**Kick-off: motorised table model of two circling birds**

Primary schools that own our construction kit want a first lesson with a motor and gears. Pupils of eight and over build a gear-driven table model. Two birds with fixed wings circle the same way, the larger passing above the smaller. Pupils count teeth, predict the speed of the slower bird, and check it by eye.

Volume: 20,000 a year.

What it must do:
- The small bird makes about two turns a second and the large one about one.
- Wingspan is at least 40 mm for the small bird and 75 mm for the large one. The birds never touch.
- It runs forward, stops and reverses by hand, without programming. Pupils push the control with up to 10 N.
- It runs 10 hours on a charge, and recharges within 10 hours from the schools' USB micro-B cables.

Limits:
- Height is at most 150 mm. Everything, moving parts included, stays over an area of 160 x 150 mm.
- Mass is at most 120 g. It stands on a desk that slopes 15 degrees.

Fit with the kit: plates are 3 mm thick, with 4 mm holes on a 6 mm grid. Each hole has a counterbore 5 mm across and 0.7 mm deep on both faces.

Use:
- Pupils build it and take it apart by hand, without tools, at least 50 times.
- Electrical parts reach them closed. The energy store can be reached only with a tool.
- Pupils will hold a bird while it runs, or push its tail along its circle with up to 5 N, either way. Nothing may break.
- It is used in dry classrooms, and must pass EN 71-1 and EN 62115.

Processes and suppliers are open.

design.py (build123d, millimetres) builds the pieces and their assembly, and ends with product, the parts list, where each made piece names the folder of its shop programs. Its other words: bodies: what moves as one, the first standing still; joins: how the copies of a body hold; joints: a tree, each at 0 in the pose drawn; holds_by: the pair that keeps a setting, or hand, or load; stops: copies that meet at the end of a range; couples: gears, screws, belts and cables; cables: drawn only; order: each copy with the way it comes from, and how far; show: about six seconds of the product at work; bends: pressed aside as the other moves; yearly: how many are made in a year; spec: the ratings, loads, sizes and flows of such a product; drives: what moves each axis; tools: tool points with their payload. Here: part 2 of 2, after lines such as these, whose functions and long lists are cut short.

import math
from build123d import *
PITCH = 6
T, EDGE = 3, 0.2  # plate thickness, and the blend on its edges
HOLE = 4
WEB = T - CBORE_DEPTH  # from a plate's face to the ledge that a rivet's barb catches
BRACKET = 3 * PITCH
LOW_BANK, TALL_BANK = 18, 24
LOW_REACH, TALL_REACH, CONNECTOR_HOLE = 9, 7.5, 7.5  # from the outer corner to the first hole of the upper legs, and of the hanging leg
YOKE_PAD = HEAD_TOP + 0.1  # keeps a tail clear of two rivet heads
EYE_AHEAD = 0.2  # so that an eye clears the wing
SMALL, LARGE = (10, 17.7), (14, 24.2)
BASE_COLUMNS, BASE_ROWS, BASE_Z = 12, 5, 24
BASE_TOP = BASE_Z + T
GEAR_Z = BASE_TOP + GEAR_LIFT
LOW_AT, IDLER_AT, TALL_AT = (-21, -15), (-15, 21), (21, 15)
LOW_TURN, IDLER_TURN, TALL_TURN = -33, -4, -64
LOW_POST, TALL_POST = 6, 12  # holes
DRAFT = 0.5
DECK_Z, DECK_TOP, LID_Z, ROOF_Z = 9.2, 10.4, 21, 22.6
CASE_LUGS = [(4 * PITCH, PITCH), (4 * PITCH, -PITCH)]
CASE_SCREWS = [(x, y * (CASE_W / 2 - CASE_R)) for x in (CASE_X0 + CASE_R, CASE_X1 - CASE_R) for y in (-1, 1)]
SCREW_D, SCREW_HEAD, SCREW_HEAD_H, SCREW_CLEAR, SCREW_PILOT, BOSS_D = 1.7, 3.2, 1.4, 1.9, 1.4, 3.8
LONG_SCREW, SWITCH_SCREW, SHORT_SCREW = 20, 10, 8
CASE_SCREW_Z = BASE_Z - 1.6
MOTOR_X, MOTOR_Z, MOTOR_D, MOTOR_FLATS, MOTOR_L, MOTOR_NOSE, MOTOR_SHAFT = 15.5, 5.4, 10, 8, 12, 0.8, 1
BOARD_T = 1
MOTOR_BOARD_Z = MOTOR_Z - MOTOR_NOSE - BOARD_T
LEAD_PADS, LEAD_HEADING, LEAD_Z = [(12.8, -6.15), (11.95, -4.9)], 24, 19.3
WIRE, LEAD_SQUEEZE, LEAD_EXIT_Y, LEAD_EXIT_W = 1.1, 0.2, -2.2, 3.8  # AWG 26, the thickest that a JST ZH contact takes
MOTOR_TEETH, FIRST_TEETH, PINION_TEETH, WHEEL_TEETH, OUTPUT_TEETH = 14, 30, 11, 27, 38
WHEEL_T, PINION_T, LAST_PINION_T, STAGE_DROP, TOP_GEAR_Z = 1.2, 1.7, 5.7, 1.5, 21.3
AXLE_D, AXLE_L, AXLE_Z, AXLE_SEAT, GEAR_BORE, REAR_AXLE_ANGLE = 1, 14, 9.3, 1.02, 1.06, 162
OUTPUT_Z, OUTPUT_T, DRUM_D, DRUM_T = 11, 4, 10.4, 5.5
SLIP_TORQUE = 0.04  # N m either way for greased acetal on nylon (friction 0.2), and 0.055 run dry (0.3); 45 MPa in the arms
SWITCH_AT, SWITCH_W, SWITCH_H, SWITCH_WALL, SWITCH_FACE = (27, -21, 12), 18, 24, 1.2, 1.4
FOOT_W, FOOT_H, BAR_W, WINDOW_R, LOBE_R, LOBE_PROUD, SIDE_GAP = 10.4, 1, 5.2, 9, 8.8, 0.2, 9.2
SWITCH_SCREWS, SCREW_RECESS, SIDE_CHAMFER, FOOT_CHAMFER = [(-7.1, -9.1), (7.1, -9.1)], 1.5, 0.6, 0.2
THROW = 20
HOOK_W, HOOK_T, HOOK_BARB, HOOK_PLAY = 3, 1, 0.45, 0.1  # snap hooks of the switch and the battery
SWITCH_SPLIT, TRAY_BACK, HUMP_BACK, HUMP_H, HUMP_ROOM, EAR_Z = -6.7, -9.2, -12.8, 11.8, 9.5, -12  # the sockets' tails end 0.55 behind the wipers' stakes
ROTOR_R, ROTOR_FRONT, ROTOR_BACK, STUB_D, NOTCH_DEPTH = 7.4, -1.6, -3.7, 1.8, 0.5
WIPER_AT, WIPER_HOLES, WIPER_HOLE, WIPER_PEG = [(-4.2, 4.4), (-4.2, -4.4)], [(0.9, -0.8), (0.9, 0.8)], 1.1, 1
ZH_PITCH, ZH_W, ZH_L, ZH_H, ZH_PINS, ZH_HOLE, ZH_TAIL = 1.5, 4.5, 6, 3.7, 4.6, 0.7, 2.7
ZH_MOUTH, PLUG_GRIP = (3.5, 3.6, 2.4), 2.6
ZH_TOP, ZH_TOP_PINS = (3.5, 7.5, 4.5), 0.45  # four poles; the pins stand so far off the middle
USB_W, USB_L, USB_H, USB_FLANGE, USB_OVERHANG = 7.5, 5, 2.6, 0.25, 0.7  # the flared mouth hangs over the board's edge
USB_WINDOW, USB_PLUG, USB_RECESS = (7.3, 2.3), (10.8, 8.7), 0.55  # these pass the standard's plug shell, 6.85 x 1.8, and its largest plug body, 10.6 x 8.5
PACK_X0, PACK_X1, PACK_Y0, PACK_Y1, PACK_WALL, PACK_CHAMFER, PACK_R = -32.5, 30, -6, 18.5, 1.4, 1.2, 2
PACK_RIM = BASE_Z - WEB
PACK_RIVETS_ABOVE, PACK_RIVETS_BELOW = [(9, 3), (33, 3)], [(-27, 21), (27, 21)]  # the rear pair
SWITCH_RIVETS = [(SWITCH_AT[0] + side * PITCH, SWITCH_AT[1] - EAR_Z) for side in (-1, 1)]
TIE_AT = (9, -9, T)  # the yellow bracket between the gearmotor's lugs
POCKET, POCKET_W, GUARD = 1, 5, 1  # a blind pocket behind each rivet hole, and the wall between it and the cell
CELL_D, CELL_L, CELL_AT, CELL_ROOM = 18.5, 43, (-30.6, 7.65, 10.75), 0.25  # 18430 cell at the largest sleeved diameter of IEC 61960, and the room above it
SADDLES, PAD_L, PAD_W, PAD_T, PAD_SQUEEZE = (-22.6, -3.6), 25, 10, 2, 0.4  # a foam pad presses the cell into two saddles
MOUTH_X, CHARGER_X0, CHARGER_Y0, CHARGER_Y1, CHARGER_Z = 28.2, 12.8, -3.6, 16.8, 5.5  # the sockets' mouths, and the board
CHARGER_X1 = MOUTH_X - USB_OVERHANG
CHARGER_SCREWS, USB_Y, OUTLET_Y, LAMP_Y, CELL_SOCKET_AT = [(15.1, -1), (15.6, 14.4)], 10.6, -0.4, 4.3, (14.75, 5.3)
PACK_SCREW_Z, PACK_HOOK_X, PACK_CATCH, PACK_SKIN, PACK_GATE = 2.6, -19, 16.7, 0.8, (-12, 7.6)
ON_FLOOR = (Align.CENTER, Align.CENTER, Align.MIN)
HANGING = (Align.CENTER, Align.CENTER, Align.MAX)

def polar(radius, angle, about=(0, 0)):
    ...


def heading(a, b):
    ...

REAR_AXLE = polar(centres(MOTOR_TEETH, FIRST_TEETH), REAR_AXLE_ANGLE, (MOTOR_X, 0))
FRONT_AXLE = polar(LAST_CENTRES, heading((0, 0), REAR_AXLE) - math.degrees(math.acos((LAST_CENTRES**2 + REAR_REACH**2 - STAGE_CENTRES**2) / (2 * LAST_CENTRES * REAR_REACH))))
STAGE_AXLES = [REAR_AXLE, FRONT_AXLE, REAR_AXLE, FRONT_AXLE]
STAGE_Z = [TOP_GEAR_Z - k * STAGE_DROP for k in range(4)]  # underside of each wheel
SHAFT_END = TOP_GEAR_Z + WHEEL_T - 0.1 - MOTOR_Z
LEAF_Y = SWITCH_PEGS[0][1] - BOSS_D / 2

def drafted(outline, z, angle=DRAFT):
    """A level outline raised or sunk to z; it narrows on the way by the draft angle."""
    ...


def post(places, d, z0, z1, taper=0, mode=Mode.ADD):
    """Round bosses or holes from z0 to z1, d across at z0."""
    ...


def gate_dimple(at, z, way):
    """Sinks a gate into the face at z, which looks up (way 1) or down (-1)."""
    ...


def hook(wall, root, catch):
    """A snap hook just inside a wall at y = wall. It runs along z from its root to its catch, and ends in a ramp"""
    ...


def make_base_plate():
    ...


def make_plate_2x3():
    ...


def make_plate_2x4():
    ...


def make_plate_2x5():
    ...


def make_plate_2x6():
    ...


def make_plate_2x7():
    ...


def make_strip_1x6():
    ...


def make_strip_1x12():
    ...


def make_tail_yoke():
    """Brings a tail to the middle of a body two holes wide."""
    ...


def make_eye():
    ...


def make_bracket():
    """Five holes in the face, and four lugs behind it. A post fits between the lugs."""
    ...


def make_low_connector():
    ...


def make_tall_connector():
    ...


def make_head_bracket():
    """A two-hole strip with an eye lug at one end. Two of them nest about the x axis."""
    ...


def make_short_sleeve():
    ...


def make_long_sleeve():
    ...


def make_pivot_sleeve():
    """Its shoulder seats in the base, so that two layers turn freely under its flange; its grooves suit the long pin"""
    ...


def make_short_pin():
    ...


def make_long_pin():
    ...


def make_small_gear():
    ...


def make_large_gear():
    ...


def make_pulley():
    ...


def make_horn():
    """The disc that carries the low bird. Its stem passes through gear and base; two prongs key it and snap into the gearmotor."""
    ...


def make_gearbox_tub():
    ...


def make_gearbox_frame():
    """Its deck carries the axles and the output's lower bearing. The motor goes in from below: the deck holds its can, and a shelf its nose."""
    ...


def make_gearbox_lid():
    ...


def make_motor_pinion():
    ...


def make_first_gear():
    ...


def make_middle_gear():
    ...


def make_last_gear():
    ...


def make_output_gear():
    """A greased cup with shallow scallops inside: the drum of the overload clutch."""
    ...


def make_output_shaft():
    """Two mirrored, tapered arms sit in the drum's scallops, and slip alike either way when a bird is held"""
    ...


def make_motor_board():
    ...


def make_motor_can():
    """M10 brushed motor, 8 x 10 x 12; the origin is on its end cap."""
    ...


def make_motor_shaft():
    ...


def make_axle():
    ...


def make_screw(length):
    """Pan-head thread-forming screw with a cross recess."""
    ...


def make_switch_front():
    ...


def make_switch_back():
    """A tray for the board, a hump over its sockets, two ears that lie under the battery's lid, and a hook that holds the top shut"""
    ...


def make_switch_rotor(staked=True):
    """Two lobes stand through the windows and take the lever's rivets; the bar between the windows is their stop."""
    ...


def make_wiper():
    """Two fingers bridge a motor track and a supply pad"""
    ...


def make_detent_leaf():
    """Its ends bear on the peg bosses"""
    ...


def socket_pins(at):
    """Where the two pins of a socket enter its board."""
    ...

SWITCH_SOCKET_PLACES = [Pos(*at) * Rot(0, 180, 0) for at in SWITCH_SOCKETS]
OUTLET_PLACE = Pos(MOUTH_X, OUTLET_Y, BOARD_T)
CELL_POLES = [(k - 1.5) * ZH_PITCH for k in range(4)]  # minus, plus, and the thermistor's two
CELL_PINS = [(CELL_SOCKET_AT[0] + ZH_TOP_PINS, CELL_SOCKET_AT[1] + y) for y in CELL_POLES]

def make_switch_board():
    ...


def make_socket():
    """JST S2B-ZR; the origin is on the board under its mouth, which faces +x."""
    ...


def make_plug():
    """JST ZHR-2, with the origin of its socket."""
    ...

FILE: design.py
def make_cell_socket():
    """JST B4B-ZR; the origin is on the board under its middle."""
    with BuildPart() as socket:
        Box(*ZH_TOP, align=ON_FLOOR)
        with Locations((0, 0, ZH_TOP[2])):
            Box(ZH_MOUTH[2], ZH_MOUTH[1] + 2 * ZH_PITCH, ZH_MOUTH[0], align=HANGING, mode=Mode.SUBTRACT)
            Box(ZH_TOP[0], 1, ZH_MOUTH[0], align=(Align.MAX, Align.CENTER, Align.MAX), mode=Mode.SUBTRACT)  # keyway
        post([(ZH_TOP_PINS, y) for y in CELL_POLES], ZH_HOLE - 0.1, 0, -ZH_TAIL)
    return socket.part


def make_cell_plug():
    """JST ZHR-4, with the origin of its socket."""
    with BuildPart() as plug:
        with Locations((0, 0, ZH_TOP[2])):
            Box(ZH_MOUTH[2], ZH_MOUTH[1] + 2 * ZH_PITCH + 0.04, ZH_MOUTH[0], align=HANGING)
            Box(ZH_TOP[0] / 2 - 0.2, 0.9, ZH_MOUTH[0], align=(Align.MAX, Align.CENTER, Align.MAX))  # key
            Box(ZH_MOUTH[2], ZH_TOP[1] - 0.3, PLUG_GRIP, align=ON_FLOOR)
    return plug.part


def make_usb_socket():
    """USB micro-B; the origin is on the board under its mouth, which faces +x."""
    with BuildPart() as socket:
        Box(USB_L, USB_W, USB_H, align=(Align.MAX, Align.CENTER, Align.MIN))
        with Locations((0, 0, USB_H / 2)):
            Box(USB_OVERHANG - 0.1, USB_W + 2 * USB_FLANGE, USB_H + 2 * USB_FLANGE, align=(Align.MAX, Align.CENTER, Align.CENTER))
        with BuildSketch(Plane.YZ):
            with Locations((0, USB_H / 2)):
                Trapezoid(6.9, 1.85, 68, rotation=180)
                with Locations((0, 0.3)):
                    Rectangle(5, 0.6, mode=Mode.SUBTRACT)
        extrude(amount=-3.5, mode=Mode.SUBTRACT)
    return socket.part


# Battery

def pack_outline(z, inset=0):
    with BuildSketch(Plane.XY.offset(z)) as outline:
        with Locations(((PACK_X0 + PACK_X1) / 2, (PACK_Y0 + PACK_Y1) / 2)):
            RectangleRounded(PACK_X1 - PACK_X0 - 2 * inset, PACK_Y1 - PACK_Y0 - 2 * inset, max(PACK_R - inset, 0.6))
    return outline.sketch


TIE_HOLES = [(TIE_AT[0] - k * PITCH, TIE_AT[2] + BRACKET / 2) for k in (0, 1)]
PAD_AT = (sum(SADDLES) / 2, CELL_AT[1], CELL_AT[2] + CELL_D / 2 + PAD_T * (1 - PAD_SQUEEZE))
USB_Z, OUTLET_Z = CHARGER_Z + BOARD_T + USB_H / 2, CHARGER_Z + BOARD_T + ZH_H / 2


def pack_windows():
    """What the end wall lacks. The sockets shut their windows from behind, and the charge light glows through a skin"""
    with BuildPart() as windows:
        with BuildSketch(Plane.YZ.offset(PACK_X1 - PACK_WALL - 0.3)):
            with Locations((USB_Y, USB_Z)):
                RectangleRounded(*USB_WINDOW, 0.5)
            with Locations((OUTLET_Y, OUTLET_Z)):
                RectangleRounded(ZH_W - 0.1, ZH_H - 0.5, 0.3)
        extrude(amount=2 * PACK_WALL)
        with BuildSketch(Plane.YZ.offset(PACK_X1 - USB_RECESS)):
            with Locations((USB_Y, USB_Z)):
                RectangleRounded(*USB_PLUG, 1)
            with Locations((LAMP_Y - 0.9, USB_Z)):
                Circle(0.7)
        extrude(amount=PACK_WALL)
    return windows.part


def tie_pockets():
    """Room for the barbs behind the tie holes. Each pocket opens only outward, through a niche below it"""
    ledge, z = PACK_Y0 + WEB - 0.1, TIE_HOLES[0][1]
    with BuildPart() as pockets:
        for front, top in ((ledge, z + POCKET_W / 2), (PACK_Y0 - 1, z - HOLE / 2 - 1.2)):
            with BuildSketch():
                with Locations(*[(x, front) for x, _ in TIE_HOLES]):
                    Rectangle(POCKET_W, ledge + POCKET + 0.2 - front, align=(Align.CENTER, Align.MIN))
            extrude(amount=top, taper=DRAFT)
    return pockets.part


def make_battery_tub():
    with BuildPart() as tub:
        add(drafted(pack_outline(PACK_RIM), 0))
        chamfer(tub.edges().group_by(Axis.Z)[0], PACK_CHAMFER)
        add(drafted(pack_outline(PACK_RIM, PACK_WALL), PACK_WALL), mode=Mode.SUBTRACT)
        with BuildSketch(Plane.XY.offset(PACK_WALL)):  # the guard between the tie holes and the cell
            with Locations((TIE_AT[0] - PITCH / 2, PACK_Y0 + PACK_WALL - 0.3)):
                Rectangle(PITCH + POCKET_W + 2 * GUARD, WEB + POCKET + GUARD + 0.4 - PACK_WALL, align=(Align.CENTER, Align.MIN))
        extrude(amount=TIE_HOLES[0][1] + POCKET_W / 2 + GUARD - PACK_WALL, taper=DRAFT)
        add(tie_pockets(), mode=Mode.SUBTRACT)
        with BuildSketch(Plane.XY.offset(PACK_WALL)):  # saddles for the cell
            with Locations(*[(x, (PACK_Y0 + PACK_Y1) / 2) for x in SADDLES]):
                Rectangle(1.2, PACK_Y1 - PACK_Y0 - PACK_WALL)
        extrude(amount=CELL_AT[2] - 3 - PACK_WALL, taper=DRAFT)
        with Locations(Pos(*CELL_AT) * Rot(0, 90, 0)):
            Cylinder(CELL_D / 2, CELL_L, align=ON_FLOOR, mode=Mode.SUBTRACT)
        post(CHARGER_SCREWS, SCREW_HEAD + 2.6, PACK_WALL, CHARGER_Z, DRAFT)
        with Locations((CHARGER_X1, LAMP_Y, PACK_WALL)):  # a rib under the board, between the sockets
            Box(2.6, 1.2, CHARGER_Z - PACK_WALL, align=ON_FLOOR)
        post(CHARGER_SCREWS, SCREW_CLEAR, CHARGER_Z, 0, mode=Mode.SUBTRACT)
        post(CHARGER_SCREWS, SCREW_HEAD + 0.4, 0, PACK_SCREW_Z, DRAFT, Mode.SUBTRACT)
        with Locations(*[(PACK_HOOK_X, y, PACK_CATCH + HOOK_PLAY) for y in (PACK_Y0, PACK_Y1)]):  # windows for the lid's hooks
            Box(HOOK_W + 0.6, 2 * PACK_WALL + 0.4, 1.6, align=HANGING, mode=Mode.SUBTRACT)
        with BuildSketch(Plane.XZ.offset(-PACK_Y0)):
            with Locations(*TIE_HOLES):
                Circle(HOLE / 2)
        extrude(amount=-WEB - POCKET / 2, mode=Mode.SUBTRACT)
        add(pack_windows(), mode=Mode.SUBTRACT)
        gate_dimple(PACK_GATE, 0, -1)
    return tub.part


def make_battery_lid():
    """Two hooks and two screws from below hold the tub to it. It is riveted to both base plates, and so joins them"""
    (left, front), (right, rear), (x, y) = SWITCH_RIVETS[0], PACK_RIVETS_ABOVE[1], PACK_RIVETS_ABOVE[0]
    with BuildPart() as lid:
        extrude(pack_outline(PACK_RIM), WEB)
        with BuildSketch(Plane.XY.offset(PACK_RIM)):
            with Locations(*[Pos(*at) * Rot(0, 0, 90) for at in PACK_RIVETS_BELOW]):
                Circle(PITCH / 2)
                Rectangle(PITCH, PITCH, align=(Align.MAX, Align.CENTER))
            with Locations(((left + right) / 2, (front + rear + 0.25) / 2)):  # the tongue between the front plate and the switch's ears
                RectangleRounded(right - left + PITCH, rear - front + PITCH - 0.25, PITCH / 2 - 0.5)
        extrude(amount=WEB)
        extrude(pack_outline(PACK_RIM, PACK_WALL + 0.05), -1.2)  # the lip that locates it
        extrude(pack_outline(PACK_RIM, PACK_WALL + 1.05), -1.2, mode=Mode.SUBTRACT)
        with Locations((x, y + (GUARD - 1.5) / 2, PACK_RIM)):  # a blind pocket under the hole that lies over the cell
            Box(POCKET_W + 2.4, POCKET_W + GUARD + 1.5, POCKET + PACK_SKIN, align=HANGING)
        with Locations((x, y + POCKET_W / 2, PACK_RIM)):
            Box(POCKET_W, POCKET_W + 1.5, POCKET, align=(Align.CENTER, Align.MAX, Align.MAX), mode=Mode.SUBTRACT)
        with Locations(Pos(*CELL_AT) * Rot(0, 90, 0)):  # the pocket's floor clears the cell
            Cylinder(CELL_D / 2 + CELL_ROOM, CELL_L + PITCH, align=ON_FLOOR, mode=Mode.SUBTRACT)
        with Locations((x, PACK_Y0 + PACK_WALL, PACK_RIM)):  # the lip gives way to the pocket's side core
            Box(POCKET_W + 1, T, T, align=HANGING, mode=Mode.SUBTRACT)
        with Locations(PAD_AT):  # the pad's seat
            Box(PAD_L + 1, PAD_W + 1, PACK_RIM - PAD_AT[2], align=ON_FLOOR)
        with BuildSketch(Plane.XY.offset(PACK_RIM)):  # the cell's end stop
            with Locations((CELL_AT[0] + CELL_L + 0.9, CELL_AT[1])):
                Rectangle(1.3, 5)
        extrude(amount=CELL_AT[2] + 5 - PACK_RIM, taper=DRAFT)
        post(CHARGER_SCREWS, BOSS_D, PACK_RIM, CHARGER_Z + BOARD_T, DRAFT)  # these clamp the board
        post(CHARGER_SCREWS, SCREW_PILOT, CHARGER_Z + BOARD_T, PACK_SCREW_Z + SHORT_SCREW + 1, DRAFT, Mode.SUBTRACT)
        with Locations(*[Pos(PACK_HOOK_X, (PACK_Y0 + PACK_Y1) / 2) * Rot(0, 0, turn) for turn in (0, 180)]):
            add(hook((PACK_Y1 - PACK_Y0) / 2 - PACK_WALL - 0.05, PACK_RIM, PACK_CATCH))
        post(PACK_RIVETS_ABOVE + PACK_RIVETS_BELOW + SWITCH_RIVETS, HOLE, PACK_RIM, BASE_Z, mode=Mode.SUBTRACT)
        gate_dimple(PACK_GATE, BASE_Z, 1)
    return lid.part


def make_charger_board():
    with BuildPart() as board:
        with BuildSketch():
            with Locations((CHARGER_X0, CHARGER_Y0)):
                Rectangle(CHARGER_X1 - CHARGER_X0, CHARGER_Y1 - CHARGER_Y0, align=Align.MIN)
            with Locations(*CHARGER_SCREWS):
                Circle(SCREW_CLEAR / 2, mode=Mode.SUBTRACT)
            with Locations(*socket_pins(OUTLET_PLACE), *CELL_PINS):
                Circle(ZH_HOLE / 2, mode=Mode.SUBTRACT)
        extrude(amount=BOARD_T)
    return board.part


def make_cell():
    with BuildPart() as cell:
        Cylinder(CELL_D / 2, CELL_L, align=ON_FLOOR)
        fillet(cell.edges().filter_by(GeomType.CIRCLE), 0.6)
    return cell.part


def make_cell_pad():
    with BuildPart() as pad:
        Box(PAD_L, PAD_W, PAD_T, align=HANGING)
    return pad.part


# Frames of the modules, gears and birds

GEARMOTOR = Pos(*LOW_AT)
SWITCH = Pos(*SWITCH_AT) * Rot(90, 0, 0)
TIE = Pos(*TIE_AT) * Rot(0, 0, 180)
LOW, IDLER, TALL = (Pos(*at, GEAR_Z) * Rot(0, 0, turn) for at, turn in ((LOW_AT, LOW_TURN), (IDLER_AT, IDLER_TURN), (TALL_AT, TALL_TURN)))
LOW_MAST, TALL_MAST = LOW * Pos(0, 0, 2 * T), TALL * Pos(0, 0, 3 * T)
LOW_TOP, TALL_TOP = (mast * Pos(0, -T, (holes - 0.5) * PITCH + CONNECTOR_HOLE) for mast, holes in ((LOW_MAST, LOW_POST), (TALL_MAST, TALL_POST)))
# A bird's frame: x toward the beak from the wings' front row, z up from the top of the wings
LOW_BIRD = LOW_TOP * Rot(LOW_BANK, 0, 0) * Pos(PITCH, LOW_REACH + 0.5 * PITCH, T)
TALL_BIRD = TALL_TOP * Rot(TALL_BANK, 0, 0) * Pos(PITCH, TALL_REACH - 1.5 * PITCH, T)
BIRDS, TAIL_DROP = (LOW_BIRD, TALL_BIRD), Pos(0, 0, -YOKE_PAD)
UPRIGHT, FACING, FROM_BELOW = Rot(90, 0, 90), Rot(90, 0, 0), Rot(180, 0, 0)
SOCKETS = [SWITCH * Pos(0, 0, SWITCH_SPLIT - BOARD_T) * at for at in SWITCH_SOCKET_PLACES] + [Pos(0, 0, CHARGER_Z) * OUTLET_PLACE]
CELL_SOCKET = Pos(*CELL_SOCKET_AT, CHARGER_Z + BOARD_T)


def layer(frame, row, column, level):
    """The middle of a plate, in holes along x and y and in plates above the frame."""
    return frame * Pos(row * PITCH, column * PITCH, (level + 0.5) * T)


def face(frame, row, column, level):
    """A hole's mouth, in the same units."""
    return frame * Pos(row * PITCH, column * PITCH, level * T)


def meshed(turn, teeth, at, other_teeth, other_at):
    """How far the other gear is turned, so that its gaps meet this gear's teeth."""
    line = heading(at, other_at)
    return line + 180 - (180 - teeth * (line - turn)) / other_teeth


STAGE_TURNS = [meshed(LOW_TURN, OUTPUT_TEETH, (0, 0), PINION_TEETH, FRONT_AXLE)]
for stage in (2, 1, 0):
    STAGE_TURNS.insert(0, meshed(STAGE_TURNS[0], WHEEL_TEETH, STAGE_AXLES[stage + 1], PINION_TEETH, STAGE_AXLES[stage]))
STAGE_TURNS[0] -= 2 * 360 / PINION_TEETH  # the motor's pinion then lets the teeth of the lower rear wheel pass
STAGES = [GEARMOTOR * Pos(*at, z) * Rot(0, 0, turn) for at, z, turn in zip(STAGE_AXLES, STAGE_Z, STAGE_TURNS)]
MOTOR_TURN = meshed(STAGE_TURNS[0], FIRST_TEETH, REAR_AXLE, MOTOR_TEETH, (MOTOR_X, 0))

# Every rivet, by the stage at which it is set: its colour, its place, and the copies that it passes from the head on
RIVETS = []


def rivet(stage, colour, place, *through):
    number = 1 + sum(r["colour"] == colour for r in RIVETS)
    RIVETS.append({"stage": stage, "colour": colour, "place": place, "through": through, "sleeve": f"{colour} sleeve-{number}", "pin": f"{colour} pin-{number}"})


def rivets_of(colour):
    return [r["place"] for r in RIVETS if r["colour"] == colour]


for x, z in TIE_HOLES:
    rivet("tie", "Yellow", Pos(x, TIE_AT[1], z) * Rot(90, 0, 0), "Yellow bracket-1", "Battery tub-1")
for at in SWITCH_RIVETS:
    rivet("base", "Grey", Pos(*at, BASE_TOP), "Base plate-1", "Battery lid-1", "Switch back-1")
for side in (-1, 1):
    rivet("lever", "Yellow", SWITCH * Pos(side * PITCH, 0, LOBE_PROUD + T), "Lever-1", "Switch rotor-1")
    rivet("idler", "Black", face(IDLER, side, 0, 2), "Small gear-2", "Large gear-1")
    rivet("low foot", "White", face(LOW, side, 0, 1) * FROM_BELOW, "Horn-1", "White bracket-1")
    rivet("low gear", "Black", face(LOW, 0, side, 2), "Horn-1", "Small gear-1")
    rivet("tall foot", "White", face(TALL, side, 0, 2) * FROM_BELOW, "Pulley-2", "White bracket-2")
    rivet("tall gear", "Black", face(TALL, 0, side, 3), "Pulley-2", "Large gear-2")
rivet("base", "Grey", GEARMOTOR * Pos(*CASE_LUGS[0], BASE_TOP), "Base plate-1", "Gearbox lid-1", "Yellow bracket-1")
for at in PACK_RIVETS_ABOVE:
    rivet("base", "Lime", Pos(*at, BASE_TOP), "Base plate-2", "Battery lid-1")
for at in PACK_RIVETS_BELOW:
    rivet("under base", "Lime", Pos(*at, BASE_Z - T) * FROM_BELOW, "Battery lid-1", "Base plate-2")
rivet("low post", "White", LOW_MAST * Pos(0, -T, BRACKET / 2) * FACING, "White bracket-1", "Low post-1")
for hole in (0, 1):
    rivet("tall post", "White", TALL_MAST * Pos(0, -T, BRACKET / 2 + hole * PITCH) * FACING, "White bracket-2", "Tall post-1")
    rivet("low top", "Yellow", LOW_TOP * Pos(0, 0, -CONNECTOR_HOLE - hole * PITCH) * FACING, "Low connector-1", "Low post-1")
    rivet("tall top", "Yellow", TALL_TOP * Pos(0, 0, -CONNECTOR_HOLE - hole * PITCH) * FACING, "Tall connector-1", "Tall post-1")
    rivet("tall perch", "White", face(TALL_BIRD, -1, 1.5 + hole, 0), "Tall front wing-2", "Tall connector-1")
    rivet("tall tip", "Orange", face(TALL_BIRD * TAIL_DROP, -5 - 2 * hole, 0, -1), "Tail tip-1", "Tall tail-1")
for n, (bird, name) in enumerate(zip(BIRDS, ("Low", "Tall")), 1):
    stage, body, heads = name.lower(), f"{name} body-1", (f"Head bracket-{2 * n - 1}", f"Head bracket-{2 * n}")
    for k, side in enumerate((-1, 1), 1):
        front, rear = f"{name} front wing-{k}", f"{name} rear wing-{k}"
        rivet(f"{stage} wings", "Black", face(bird, 0, side / 2, 1), body, front)
        rivet(f"{stage} wings", "Black", face(bird, -2, side / 2, 1), body, rear)
        if bird is LOW_BIRD:
            rivet("low perch", "Grey", face(bird, -1, side / 2, 1), body, front, "Low connector-1")
        else:
            rivet("tall wings", "Black", face(bird, -1, side / 2, 1), body, front)
        rivet(f"{stage} head", "Grey", face(bird, 1, side / 2, 1), body, *heads)
        rivet(f"{stage} eyes", "Black", face(bird, 1, 2 * side, -1) * Pos(EYE_AHEAD, 0) * Rot(-90 * side, 0, 0), f"Eye-{2 * n - 2 + k}", heads[k - 1])
        rivet(f"{stage} yoke", "Black", face(bird, -3, side / 2, -2) * FROM_BELOW, f"Tail yoke-{n}", rear)
        rivet(f"{stage} tail", ("Yellow", "Orange")[n - 1], face(bird * TAIL_DROP, side - 3, 0, -3) * FROM_BELOW, f"{name} tail-1", f"Tail yoke-{n}")
PIVOTS = [face(IDLER, 0, 0, 2), face(TALL, 0, 0, 2)]

if __name__ == "__main__":
    base_plate, plate_2x3, plate_2x4, plate_2x5, plate_2x7 = make_base_plate(), make_plate_2x3(), make_plate_2x4(), make_plate_2x5(), make_plate_2x7()
    strip_1x6, bracket, head_bracket = make_strip_1x6(), make_bracket(), make_head_bracket()
    eye, tail_yoke, small_gear, large_gear, pulley = make_eye(), make_tail_yoke(), make_small_gear(), make_large_gear(), make_pulley()
    short_sleeve, short_pin, long_sleeve, long_pin, pivot_sleeve = make_short_sleeve(), make_short_pin(), make_long_sleeve(), make_long_pin(), make_pivot_sleeve()
    middle_gear, axle, wiper, socket, plug = make_middle_gear(), make_axle(), make_wiper(), make_socket(), make_plug()
    long_screw, switch_screw, short_screw = make_screw(LONG_SCREW), make_screw(SWITCH_SCREW), make_screw(SHORT_SCREW)
    across, across_back = Rot(0, 0, 90), Rot(0, 0, -90)
    assembly = Compound(children=[
        *[Pos(0, side * BASE_ROWS * PITCH / 2, BASE_Z + T / 2) * base_plate for side in (-1, 1)],  # Base plate
        TIE * bracket,  # Yellow bracket-1
        GEARMOTOR * make_gearbox_tub(),  # Gearbox tub-1
        GEARMOTOR * make_gearbox_frame(),  # Gearbox frame-1
        GEARMOTOR * make_gearbox_lid(),  # Gearbox lid-1
        *[GEARMOTOR * Pos(*at, CASE_SCREW_Z) * long_screw for at in CASE_SCREWS],  # Case screw
        GEARMOTOR * Pos(0, 0, MOTOR_BOARD_Z) * make_motor_board(),  # Motor board-1
        GEARMOTOR * Pos(MOTOR_X, 0, MOTOR_Z) * make_motor_can(),  # Motor can-1
        GEARMOTOR * Pos(MOTOR_X, 0, MOTOR_Z) * make_motor_shaft(),  # Motor shaft-1
        GEARMOTOR * Pos(MOTOR_X, 0, MOTOR_Z + SHAFT_END - PINION_T) * Rot(0, 0, MOTOR_TURN) * make_motor_pinion(),  # Motor pinion-1
        *[GEARMOTOR * Pos(*at, AXLE_Z) * axle for at in (REAR_AXLE, FRONT_AXLE)],  # Axle
        STAGES[0] * make_first_gear(),  # First gear-1
        *[at * middle_gear for at in STAGES[1:3]],  # Middle gear
        STAGES[3] * make_last_gear(),  # Last gear-1
        GEARMOTOR * Pos(0, 0, OUTPUT_Z) * Rot(0, 0, LOW_TURN) * make_output_gear(),  # Output gear-1
        GEARMOTOR * Pos(0, 0, OUTPUT_Z) * Rot(0, 0, LOW_TURN) * make_output_shaft(),  # Output shaft-1
        SWITCH * make_switch_front(),  # Switch front-1
        SWITCH * make_switch_back(),  # Switch back-1
        SWITCH * make_switch_rotor(),  # Switch rotor-1
        *[SWITCH * Pos(*at, ROTOR_BACK) * FROM_BELOW * wiper for at in WIPER_AT],  # Wiper
        SWITCH * Pos(0, LEAF_Y, (SWITCH_SPLIT - SWITCH_FACE) / 2) * FACING * make_detent_leaf(),  # Detent leaf-1
        SWITCH * Pos(0, 0, SWITCH_SPLIT - BOARD_T) * make_switch_board(),  # Switch board-1
        *[SWITCH * Pos(*at, -SCREW_RECESS) * switch_screw for at in SWITCH_SCREWS],  # Switch screw
        SWITCH * Pos(1.5 * PITCH, 0, LOBE_PROUD + T / 2) * strip_1x6,  # Lever-1
        *[at * socket for at in SOCKETS],  # Socket
        *[at * plug for at in SOCKETS],  # Plug
        Pos() * make_battery_tub(),  # Battery tub-1
        Pos() * make_battery_lid(),  # Battery lid-1
        Pos(*CELL_AT) * Rot(0, 90, 0) * make_cell(),  # Cell-1
        Pos(*PAD_AT) * make_cell_pad(),  # Cell pad-1
        Pos(0, 0, CHARGER_Z) * make_charger_board(),  # Charger board-1
        Pos(MOUTH_X, USB_Y, CHARGER_Z + BOARD_T) * make_usb_socket(),  # USB socket-1
        CELL_SOCKET * make_cell_socket(),  # Cell socket-1
        CELL_SOCKET * make_cell_plug(),  # Cell plug-1
        *[Pos(*at, PACK_SCREW_Z) * FROM_BELOW * short_screw for at in CHARGER_SCREWS],  # Battery screw
        layer(LOW, 0, 0, 0) * small_gear,  # Small gear-1
        layer(IDLER, 0, 0, 1) * across * small_gear,  # Small gear-2
        layer(IDLER, 0, 0, 0) * large_gear,  # Large gear-1
        layer(TALL, 0, 0, 1) * large_gear,  # Large gear-2
        layer(LOW, 0, 0, 1) * make_horn(),  # Horn-1
        *[layer(TALL, 0, 0, level) * pulley for level in (0, 2)],  # Pulley
        *[at * pivot_sleeve for at in PIVOTS],  # Pivot sleeve
        *[at * long_pin for at in PIVOTS],  # Pivot pin
        *[mast * bracket for mast in (LOW_MAST, TALL_MAST)],  # White bracket
        LOW_MAST * Pos(0, T / 2, LOW_POST * PITCH / 2) * UPRIGHT * strip_1x6,  # Low post-1
        TALL_MAST * Pos(0, T / 2, TALL_POST * PITCH / 2) * UPRIGHT * make_strip_1x12(),  # Tall post-1
        LOW_TOP * make_low_connector(),  # Low connector-1
        TALL_TOP * make_tall_connector(),  # Tall connector-1
        layer(LOW_BIRD, -1, 0, 0) * plate_2x5,  # Low body-1
        *[layer(LOW_BIRD, -0.5, side * 2, -1) * across * plate_2x4 for side in (-1, 1)],  # Low front wing
        *[layer(LOW_BIRD, -2.5, side * 1.5, -1) * across_back * plate_2x3 for side in (-1, 1)],  # Low rear wing
        layer(LOW_BIRD * TAIL_DROP, -4.5, 0, -3) * strip_1x6,  # Low tail-1
        layer(TALL_BIRD, -1.5, 0, 0) * make_plate_2x6(),  # Tall body-1
        *[layer(TALL_BIRD, -0.5, side * 3.5, -1) * across * plate_2x7 for side in (-1, 1)],  # Tall front wing
        *[layer(TALL_BIRD, -2.5, side * 2.5, -1) * across_back * plate_2x5 for side in (-1, 1)],  # Tall rear wing
        layer(TALL_BIRD * TAIL_DROP, -4.5, 0, -3) * strip_1x6,  # Tall tail-1
        layer(TALL_BIRD * TAIL_DROP, -7.5, 0, -2) * strip_1x6,  # Tail tip-1
        *[layer(bird, -3, 0, -2) * tail_yoke for bird in BIRDS],  # Tail yoke
        *[face(bird, 1, 0, -1) * Rot(turn, 0, 0) * head_bracket for bird in BIRDS for turn in (0, 180)],  # Head bracket
        *[face(bird, 1, side * 1.75, -1) * Pos(EYE_AHEAD, 0) * FACING * eye for bird in BIRDS for side in (-1, 1)],  # Eye
        *[at * short_sleeve for at in rivets_of("Black")],  # Black sleeve
        *[at * short_pin for at in rivets_of("Black")],  # Black pin
        *[at * short_sleeve for at in rivets_of("White")],  # White sleeve
        *[at * short_pin for at in rivets_of("White")],  # White pin
        *[at * short_sleeve for at in rivets_of("Yellow")],  # Yellow sleeve
        *[at * short_pin for at in rivets_of("Yellow")],  # Yellow pin
        *[at * short_sleeve for at in rivets_of("Lime")],  # Lime sleeve
        *[at * short_pin for at in rivets_of("Lime")],  # Lime pin
        *[at * short_sleeve for at in rivets_of("Orange")],  # Orange sleeve
        *[at * short_pin for at in rivets_of("Orange")],  # Orange pin

        *[at * long_sleeve for at in rivets_of("Grey")],  # Grey sleeve
        *[at * long_pin for at in rivets_of("Grey")],  # Grey pin
    ])

COLOURS = {"Black": "#1b1b22", "White": "#ecebf2", "Yellow": "#f0bb4c", "Lime": "#bfd35e", "Orange": "#f4602a", "Grey": "#b4b7bf"}
POM, BLUE = "acetal (POM)", "clear #0680c4 plastic"


def moulded(folder, colour, material="ABS"):
    return {"folder": folder, "material": material, "finish": f"{COLOURS[colour]} plastic"}


MOTOR = "brushed DC motor M10, 8 x 10 x 12, knurled 1 mm shaft, 3.7 V, 13500 rpm, 0.1 A, stall 0.6 A"
PIECES = {
    "Base plate": moulded("base_plate", "Lime"),
    "Low body": moulded("plate_2x5", "Black"), "Low front wing": moulded("plate_2x4", "White"), "Low rear wing": moulded("plate_2x3", "White"),
    "Tall body": moulded("plate_2x6", "Black"), "Tall front wing": moulded("plate_2x7", "White"), "Tall rear wing": moulded("plate_2x5", "White"),
    "Low post": moulded("strip_1x6", "Lime"), "Tall post": moulded("strip_1x12", "Yellow"), "Lever": moulded("strip_1x6", "Yellow"),
    "Low tail": moulded("strip_1x6", "Yellow"), "Tall tail": moulded("strip_1x6", "Orange"), "Tail tip": moulded("strip_1x6", "Orange"),
    "Tail yoke": moulded("tail_yoke", "Black"), "Head bracket": moulded("head_bracket", "Black"), "Eye": moulded("eye", "White"),
    "White bracket": moulded("bracket", "White"), "Yellow bracket": moulded("bracket", "Yellow"),
    "Low connector": moulded("low_connector", "Yellow"), "Tall connector": moulded("tall_connector", "Yellow"),
    "Small gear": moulded("small_gear", "Black", POM), "Large gear": moulded("large_gear", "Black", POM),
    "Pulley": moulded("pulley", "Grey"), "Horn": moulded("horn", "Black", POM),
    "Pivot sleeve": moulded("pivot_sleeve", "Grey", "PA6"), "Pivot pin": moulded("long_pin", "Grey", POM),
    **{f"{colour} sleeve": {**moulded("long_sleeve" if colour == "Grey" else "short_sleeve", colour, POM), "flexible": True} for colour in COLOURS},  # its legs spring in to pass a hole
    **{f"{colour} pin": moulded("long_pin" if colour == "Grey" else "short_pin", colour, POM) for colour in COLOURS},
    **{f"Gearbox {name}": {"folder": f"gearbox_{name}", "material": "PC", "finish": BLUE} for name in ("tub", "frame", "lid")},
    # Nylon and acetal take turns along the train, except that both middle gears are nylon, and meet in the clutch; teeth, axles, journals and clutch run in silicone grease
    "Motor pinion": moulded("motor_pinion", "White", "PA6"), "First gear": moulded("first_gear", "Black", POM), "Middle gear": moulded("middle_gear", "Black", "PA6"),
    "Last gear": moulded("last_gear", "Black", POM), "Output gear": moulded("output_gear", "Black", "PA6"), "Output shaft": moulded("output_shaft", "Grey", POM),
    "Switch front": moulded("switch_front", "Grey"), "Switch back": moulded("switch_back", "Grey"), "Switch rotor": {**moulded("switch_rotor", "Grey", POM), "set": True},
    "Battery tub": moulded("battery_tub", "White"), "Battery lid": moulded("battery_lid", "White"),
    "Wiper": {"folder": "wiper", "material": "phosphor bronze", "finish": "silver", "flexible": True},
    "Detent leaf": {"folder": "detent_leaf", "material": "stainless spring steel 301", "finish": "stainless steel", "flexible": True},
    **{f"{name} board": {"folder": f"{name.lower()}_board", "material": "FR4", "finish": f"{mask} plastic"} for name, mask in (("Motor", "green"), ("Switch", "black"), ("Charger", "green"))},
    "Motor can": {"bought": MOTOR, "material": "steel, nickel plated", "finish": "nickel", "grams": 3.9},
    "Motor shaft": {"bought": MOTOR, "material": "stainless steel", "finish": "steel", "grams": 0.1},
    "Axle": {"bought": f"ISO2338 {AXLE_D}x{AXLE_L}"},
    "Case screw": {"bought": f"TAPPING {SCREW_D}x{LONG_SCREW}"},
    "Switch screw": {"bought": f"TAPPING {SCREW_D}x{SWITCH_SCREW}"},
    "Battery screw": {"bought": f"TAPPING {SCREW_D}x{SHORT_SCREW}"},
    "Cell": {"bought": "lithium-ion cell 18430, 3.7 V, 1300 mAh, sleeved, with a 10k thermistor and four 35 mm leads", "material": "steel can", "finish": "blue plastic", "grams": 27},
    "Cell pad": {"bought": f"self-adhesive foam pad {PAD_L} x {PAD_W} x {PAD_T}", "material": "foam", "finish": "black rubber", "grams": 0.05},
    "Socket": {"bought": "JST S2B-ZR socket, 2 pins, 1 A", "material": "PA66", "finish": "white plastic", "grams": 0.1},
    "Plug": {"bought": "JST ZHR-2 plug, 2 pins, 1 A", "material": "PA66", "finish": "white plastic", "grams": 0.05},
    "Cell socket": {"bought": "JST B4B-ZR socket, 4 pins, 1 A", "material": "PA66", "finish": "white plastic", "grams": 0.1},
    "Cell plug": {"bought": "JST ZHR-4 plug, 4 pins, 1 A", "material": "PA66", "finish": "white plastic", "grams": 0.1},
    "USB socket": {"bought": "Molex 47346 USB micro-B socket, 5 V, 1.8 A", "material": "stainless steel", "finish": "nickel", "grams": 0.3},
}


def copies(name, *numbers):
    return [f"{name}-{n}" for n in numbers or (1,)]


def riveted(*stages):
    return [r[half] for r in RIVETS if r["stage"].startswith(stages) for half in ("sleeve", "pin")]


def bird_copies(n, name):
    return [*copies(f"{name} body"), *copies(f"{name} front wing", 1, 2), *copies(f"{name} rear wing", 1, 2), *copies(f"{name} tail"), *copies(f"{name} post"),
            *copies("Head bracket", 2 * n - 1, 2 * n), *copies("Eye", 2 * n - 1, 2 * n), *copies("Tail yoke", n), *copies(f"{name} connector"), *copies("White bracket", n), *riveted(name.lower())]


def toward(place, x=0, y=0, z=1):
    return [round(v, 6) for v in (place * Pos(x, y, z)).position - place.position]


def put(names, way=(0, 0, 1), travel=12):
    return {"put": [names] if isinstance(names, str) else names, "from": list(way), "travel": travel}


def setting(stage):
    """The sleeves of one stage go in, and then their pins. By hand each pin is started in its sleeve first"""
    ways = {}
    for r in RIVETS:
        if r["stage"] == stage:
            ways.setdefault(tuple(toward(r["place"])), []).append(r)
    return [put([r[half] for r in some], way, 10) for way, some in ways.items() for half in ("sleeve", "pin")]


def bird_steps(n, name, bird):
    stage, up, down = name.lower(), toward(bird), toward(bird, z=-1)
    steps = [{"put": copies(f"{name} body")}, *[put(f"{name} {row} wing-{k}", down) for row in ("front", "rear") for k in (1, 2)], *setting(f"{stage} wings"),
             put(f"Head bracket-{2 * n - 1}", down), put(f"Head bracket-{2 * n}", down), *setting(f"{stage} head"),
             *[put(f"Eye-{2 * n - 2 + k}", toward(bird, 0, side, 0)) for k, side in ((1, -1), (2, 1))], *setting(f"{stage} eyes"),
             put(f"Tail yoke-{n}", down), *setting(f"{stage} yoke"), put(f"{name} tail-1", down), *setting(f"{stage} tail")]
    if bird is TALL_BIRD:
        steps += [put("Tail tip-1", up), *setting("tall tip")]
    top = (LOW_TOP, TALL_TOP)[n - 1]
    return steps + [put(f"{name} connector-1", down), *setting(f"{stage} perch"), put(f"{name} post-1", toward(top, 0, 0, -1), 20), *setting(f"{stage} top")]


def upright(name, moves, at):
    return {"name": name, "type": "hinge", "on": "base", "moves": moves, "at": [*at, BASE_TOP], "axis": [0, 0, 1]}


def tail_end(bird, row):
    return list(face(bird * TAIL_DROP, row - 0.5, 0, -2).position)


def in_gearmotor(x, y):
    return LOW_AT[0] + x, LOW_AT[1] + y


def wire(d, finish, points, start, end):
    return {"d": d, "finish": finish, "through": [["base", list(p), *([list(start)] if k == 0 else [list(end)] if k == len(points) - 1 else [])] for k, p in enumerate(points)]}


def twin_lead(first, way, last, start, end):
    """A black and a grey core. first and last give both ends; way gives the middle of the pair, and the side on which the grey core lies."""
    return [wire(WIRE, finish, [*[p[k] for p in first], *[Vector(p) + Vector(side).normalized() * WIRE * (k - 0.5) for p, side in way], last[k]], start, end)
            for k, finish in enumerate(("black plastic", "#a8a8ae plastic"))]


def cell_lead(k, finish):
    """From the cell's end past the plug, round a slack loop, and down into pole k."""
    end, (x, y), top = CELL_AT[0] + CELL_L, CELL_SOCKET_AT, CHARGER_Z + BOARD_T + ZH_TOP[2] + PLUG_GRIP
    start, pole = y + ZH_TOP[1] / 2 + 0.5 + 0.8 * k, y + CELL_POLES[k]
    way = [(end, start, 12), (18, start, 12), (22.5, start - 0.3, 12.4), (25.6, 0.6 * start + 0.4 * pole, 15.3), (23, 0.2 * start + 0.8 * pole, 18.6), (18.6, pole, 19)]
    return wire(0.7, finish, [*way, (x + 1, pole, 17.8), (x, pole, 15.4), (x, pole, top)], RIGHT, DOWN)


def plug_mouths(place):
    return [(place * Pos(PLUG_GRIP, side * ZH_PITCH / 2, ZH_H / 2)).position for side in (-1, 1)]


UP, DOWN, FRONT, REAR, RIGHT, LEFT = (0, 0, 1), (0, 0, -1), (0, -1, 0), (0, 1, 0), (1, 0, 0), (-1, 0, 0)
BEND = 3.8
LEAD_RISE = [[(*in_gearmotor(*polar(BEND * (1 - math.cos(a)), LEAD_HEADING, pad)), z + BEND * math.sin(a)) for pad in LEAD_PADS]
             for z, a in ((MOTOR_BOARD_Z + BOARD_T, 0), (DECK_TOP, 0), (LEAD_Z - BEND - 2, 0), *[(LEAD_Z - BEND, k * math.pi / 8) for k in range(5)])]
MOTOR_LEAD = [((-1, -17.3, 19.3), REAR), ((3.5, -17.4, 19.4), (0, 1, 1)), ((9, -19, 18.6), (0, 0.4, 1)), ((13.6, -19.5, 15.8), (1, 0.3, 1)), ((15.4, -19.5, 11), (1, 0.3, 0)),
              ((13.6, -20, 6.4), (1, 0.6, -1)), ((8.8, -21, 4.4), (0, 1, -1)), ((4, -22, 5.6), (0, 1, -0.3)), ((2, -22, 9.6), (1, 1, 0)), ((3.8, -20.5, 13.6), (1, 0.3, -1)),
              ((7.6, -17.3, 14.6), DOWN), ((11, -13.6, 12), (-0.5, 0, -1)), ((14.2, -11.8, 10), DOWN)]
BATTERY_LEAD = [((33, -0.7, 8.2), REAR), ((36.3, -2.4, 6.8), (1, 1, 0.6)), ((36, -5.6, 3.8), (0.5, 0, 1)), ((31.1, -7, 1.6), UP), ((24, -7, 1.5), UP),
                ((18.6, -7.4, 1.4), UP), ((16.1, -10.8, 1.5), UP), ((16.3, -16, 1.8), UP), ((14.4, -20.6, 1.9), UP), ((10.5, -23.5, 2), (0, -0.3, 1)),
                ((7.4, -25.2, 4.5), (-0.4, -0.8, 0.6)), ((7.2, -25.9, 8.4), (-0.8, -1, 0.2)), ((10.4, -25, 12), (-1, -0.5, 1)), ((14.6, -23.6, 16.2), (-1, -0.3, 0.5)), ((15.7, -20.5, 20.4), (-1, -0.4, 0)),
                ((12.5, -17.1, 22.5), (-1, -1, 0)), ((9.1, -14, 20.1), (-0.5, -1, -0.3)), ((9.5, -12.1, 16.5), (-0.5, -0.5, -1)), ((13.2, -11.4, 14.3), DOWN)]

product = {
    "name": "Circling birds",
    "yearly": 20000,
    "pieces": PIECES,
    "bodies": {
        "base": copies("Base plate", 1, 2),
        # The output gear turns with its shaft until the clutch slips; the clutch is no joint of its own
        "low bird": ["Output gear-1", "Output shaft-1", "Horn-1", "Small gear-1", *bird_copies(1, "Low")],
        "idler": ["Large gear-1", "Small gear-2", *riveted("idler")],
        # The lower pulley is a free spacer on the pivot, which the gear drags round
        "tall bird": ["Large gear-2", "Pulley-1", "Pulley-2", "Tail tip-1", *bird_copies(2, "Tall")],
        "lever": ["Switch rotor-1", "Lever-1", *copies("Wiper", 1, 2), *riveted("lever")],
        "rotor": ["Motor shaft-1", "Motor pinion-1"],
        "stage 1": ["First gear-1"], "stage 2": ["Middle gear-1"], "stage 3": ["Middle gear-2"], "stage 4": ["Last gear-1"],
    },
    "joins": [
        *[[r["sleeve"], r["through"][-1], "snap"] for r in RIVETS],
        # The nearer plates are held between the sleeve's collar and its barbs; the light press only centres them
        *[[r["sleeve"], copy, "press"] for r in RIVETS for copy in r["through"][:-1]],
        # A pin is a light press in the collar, and its beads click into the sleeve's lower groove
        *[[r["pin"], r["sleeve"], "press"] for r in RIVETS],
        *[join for n in (1, 2) for join in ([f"Pivot sleeve-{n}", "Base plate-2", "snap"], [f"Pivot pin-{n}", f"Pivot sleeve-{n}", "press"],
                                            ["Switch rotor-1", f"Wiper-{n}", "stake"])],
        *[[f"Plug-{n}", f"Socket-{n}", "press"] for n in (1, 2, 3)],  # held by the connector's own contacts and friction lock
        ["Socket-1", "Switch board-1", "solder"], ["Socket-2", "Switch board-1", "solder"], ["Socket-3", "Charger board-1", "solder"],
        ["Cell plug-1", "Cell socket-1", "press"], ["Cell socket-1", "Charger board-1", "solder"],
        ["USB socket-1", "Charger board-1", "solder"], ["Motor can-1", "Motor board-1", "solder"],
        ["Motor pinion-1", "Motor shaft-1", "press"], ["Horn-1", "Output shaft-1", "snap"],
        ["Switch back-1", "Switch front-1", "snap"], ["Battery lid-1", "Battery tub-1", "snap"], ["Cell pad-1", "Battery lid-1", "glue"],
    ],
    "joints": [
        upright("low bird", "low bird", LOW_AT), upright("idler", "idler", IDLER_AT), upright("tall bird", "tall bird", TALL_AT),
        *[upright(f"stage {n}", f"stage {n}", in_gearmotor(*at)) for n, at in enumerate(STAGE_AXLES, 1)],
        upright("rotor", "rotor", in_gearmotor(MOTOR_X, 0)),
        {"name": "lever", "type": "hinge", "on": "base", "moves": "lever", "at": list(SWITCH_AT), "axis": list(FRONT), "range": [-THROW, THROW], "holds_by": ["Detent leaf-1", "Switch rotor-1"]},
    ],
    "stops": [{"joint": "lever", "at": at, "between": ["Switch rotor-1", "Switch front-1"]} for at in (-THROW, THROW)],
    "bends": [["Detent leaf-1", "Switch rotor-1"]],
    "couples": [
        {"follows": "idler", "drive": "low bird", "ratio": -SMALL[0] / LARGE[0], "between": ["Large gear-1", "Small gear-1"]},
        {"follows": "tall bird", "drive": "idler", "ratio": -SMALL[0] / LARGE[0], "between": ["Large gear-2", "Small gear-2"]},
        {"follows": "stage 4", "drive": "low bird", "ratio": -OUTPUT_TEETH / PINION_TEETH, "between": ["Last gear-1", "Output gear-1"]},
        {"follows": "stage 3", "drive": "stage 4", "ratio": -WHEEL_TEETH / PINION_TEETH, "between": ["Middle gear-2", "Last gear-1"]},
        {"follows": "stage 2", "drive": "stage 3", "ratio": -WHEEL_TEETH / PINION_TEETH, "between": ["Middle gear-1", "Middle gear-2"]},
        {"follows": "stage 1", "drive": "stage 2", "ratio": -WHEEL_TEETH / PINION_TEETH, "between": ["First gear-1", "Middle gear-1"]},
        {"follows": "rotor", "drive": "stage 1", "ratio": -FIRST_TEETH / MOTOR_TEETH, "between": ["Motor pinion-1", "First gear-1"]},
    ],
    # 13,500 rpm free and 1.1 mN m at stall, through 109 : 1 at 60%: 72 mN m, and 66 behind the fuse, which the clutch limits
    "drives": [{"joint": "low bird", "by": ["Motor can-1", "Motor shaft-1"], "rated": 0.015, "peak": SLIP_TORQUE, "speed": 725, "brake": False}],
    "tools": [{"on": "Low tail-1", "at": tail_end(LOW_BIRD, -7), "payload_kg": 0}, {"on": "Tail tip-1", "at": tail_end(TALL_BIRD, -10), "payload_kg": 0}],  # the birds carry nothing
    # 5 V, 0.25 A: USB socket to the charger on the battery's board, which reads the cell's thermistor through two white leads
    # 3.7 V, 0.1 A running and 0.6 A stalled: cell, its plug, 1 A fuse, protection switch, outlet, battery lead, switch, motor lead, motor board, motor
    # A resettable fuse on the motor board holds 0.25 A and trips by 0.5 A, so that a stalled motor is cut off
    # The wipers reverse the motor, and in the middle position cut both of its poles; there is no other stop, and no sensor
    "cables": [
        *twin_lead(LEAD_RISE, MOTOR_LEAD, plug_mouths(SOCKETS[1])[::-1], UP, RIGHT),
        *twin_lead([plug_mouths(SOCKETS[2])], BATTERY_LEAD, plug_mouths(SOCKETS[0])[::-1], RIGHT, RIGHT),
        *[cell_lead(k, f"{colour} plastic") for k, colour in enumerate(("black", "red", "white", "white"))],
    ],
    "order": [
        # The pinion is pressed on once the nose is in its seat, with an anvil under the shaft's rear end
        {"group": "motor", "steps": [{"put": ["Gearbox frame-1"]}, put(["Motor can-1", "Motor shaft-1"], DOWN, 16), put("Motor pinion-1"), put("Motor board-1", DOWN)]},
        {"group": "gearmotor", "steps": [
            {"put": ["Gearbox tub-1"]}, put("@motor"), put(copies("Axle", 1, 2), travel=16), put("Output gear-1"), put("Output shaft-1", travel=16),
            *[put(gear, travel=14) for gear in ("Last gear-1", "Middle gear-2", "Middle gear-1", "First gear-1")], put("Gearbox lid-1"), put(copies("Case screw", 1, 2, 3, 4), travel=24)]},
        # The wipers lie in the staking nest, and the rotor's studs go through them
        {"group": "switch rotor", "steps": [{"put": copies("Wiper", 1, 2)}, put("Switch rotor-1", FRONT)]},
        {"group": "switch board", "steps": [{"put": ["Switch board-1"]}, put("Socket-1", REAR), put("Socket-2", REAR)]},
        {"group": "switch", "steps": [
            {"put": ["Switch front-1"]}, put("@switch rotor", REAR), put("Detent leaf-1", REAR), put("@switch board", REAR), put("Switch back-1", REAR), put(copies("Switch screw", 1, 2), FRONT),
            put("Lever-1", FRONT), *setting("lever"), put("Plug-1", LEFT), put("Plug-2", LEFT)]},
        {"group": "charger", "steps": [{"put": ["Charger board-1"]}, put(["Socket-3", "USB socket-1", "Cell socket-1"])]},
        {"group": "battery lid", "steps": [{"put": ["Battery lid-1"]}, put("Cell pad-1", DOWN)]},
        {"group": "idler", "steps": [{"put": ["Large gear-1"]}, put("Small gear-2"), *setting("idler")]},
        {"group": "low foot", "steps": [{"put": ["Horn-1"]}, put("White bracket-1"), *setting("low foot"), put("Small gear-1", DOWN, 18), *setting("low gear")]},
        {"group": "tall foot", "steps": [{"put": ["Pulley-2"]}, put("White bracket-2"), *setting("tall foot")]},
        {"group": "low bird", "steps": bird_steps(1, "Low", LOW_BIRD)},
        {"group": "tall bird", "steps": bird_steps(2, "Tall", TALL_BIRD)},
        {"put": ["Battery tub-1"]}, put("@charger", travel=20), put("Cell-1", travel=24), put("Cell plug-1"), put("@battery lid", travel=18), put(copies("Battery screw", 1, 2), DOWN), put("Plug-3", RIGHT),
        put("Yellow bracket-1", FRONT), *setting("tie"), put("@gearmotor", FRONT, 20), put("@switch", FRONT, 20),
        put("Base plate-1"), put("Base plate-2"), *setting("base"), *setting("under base"),
        put("@idler"), put("Pulley-1"), put("Large gear-2"), put(copies("Pivot sleeve", 1, 2)), put(copies("Pivot pin", 1, 2)),
        put("@tall foot"), *setting("tall gear"), put("@low foot", travel=20),
        put("@low bird", travel=22), *setting("low post"), put("@tall bird", travel=22), *setting("tall post"),
    ],
    "show": [{"move": {"lever": THROW}, "seconds": 0.5}, {"move": {"low bird": 720}, "seconds": 3, "steady": True}, {"move": {"lever": -THROW}, "seconds": 0.6},
             {"move": {"low bird": 0}, "seconds": 3, "steady": True}, {"move": {"lever": 0}, "seconds": 0.4}],
    "spec": {"grams": 100,
             "volts": 3.7, "watts": 0.4, "run_hours": 10, "loads": [{"joint": "low bird", "newton_metres": SLIP_TORQUE}]},
}
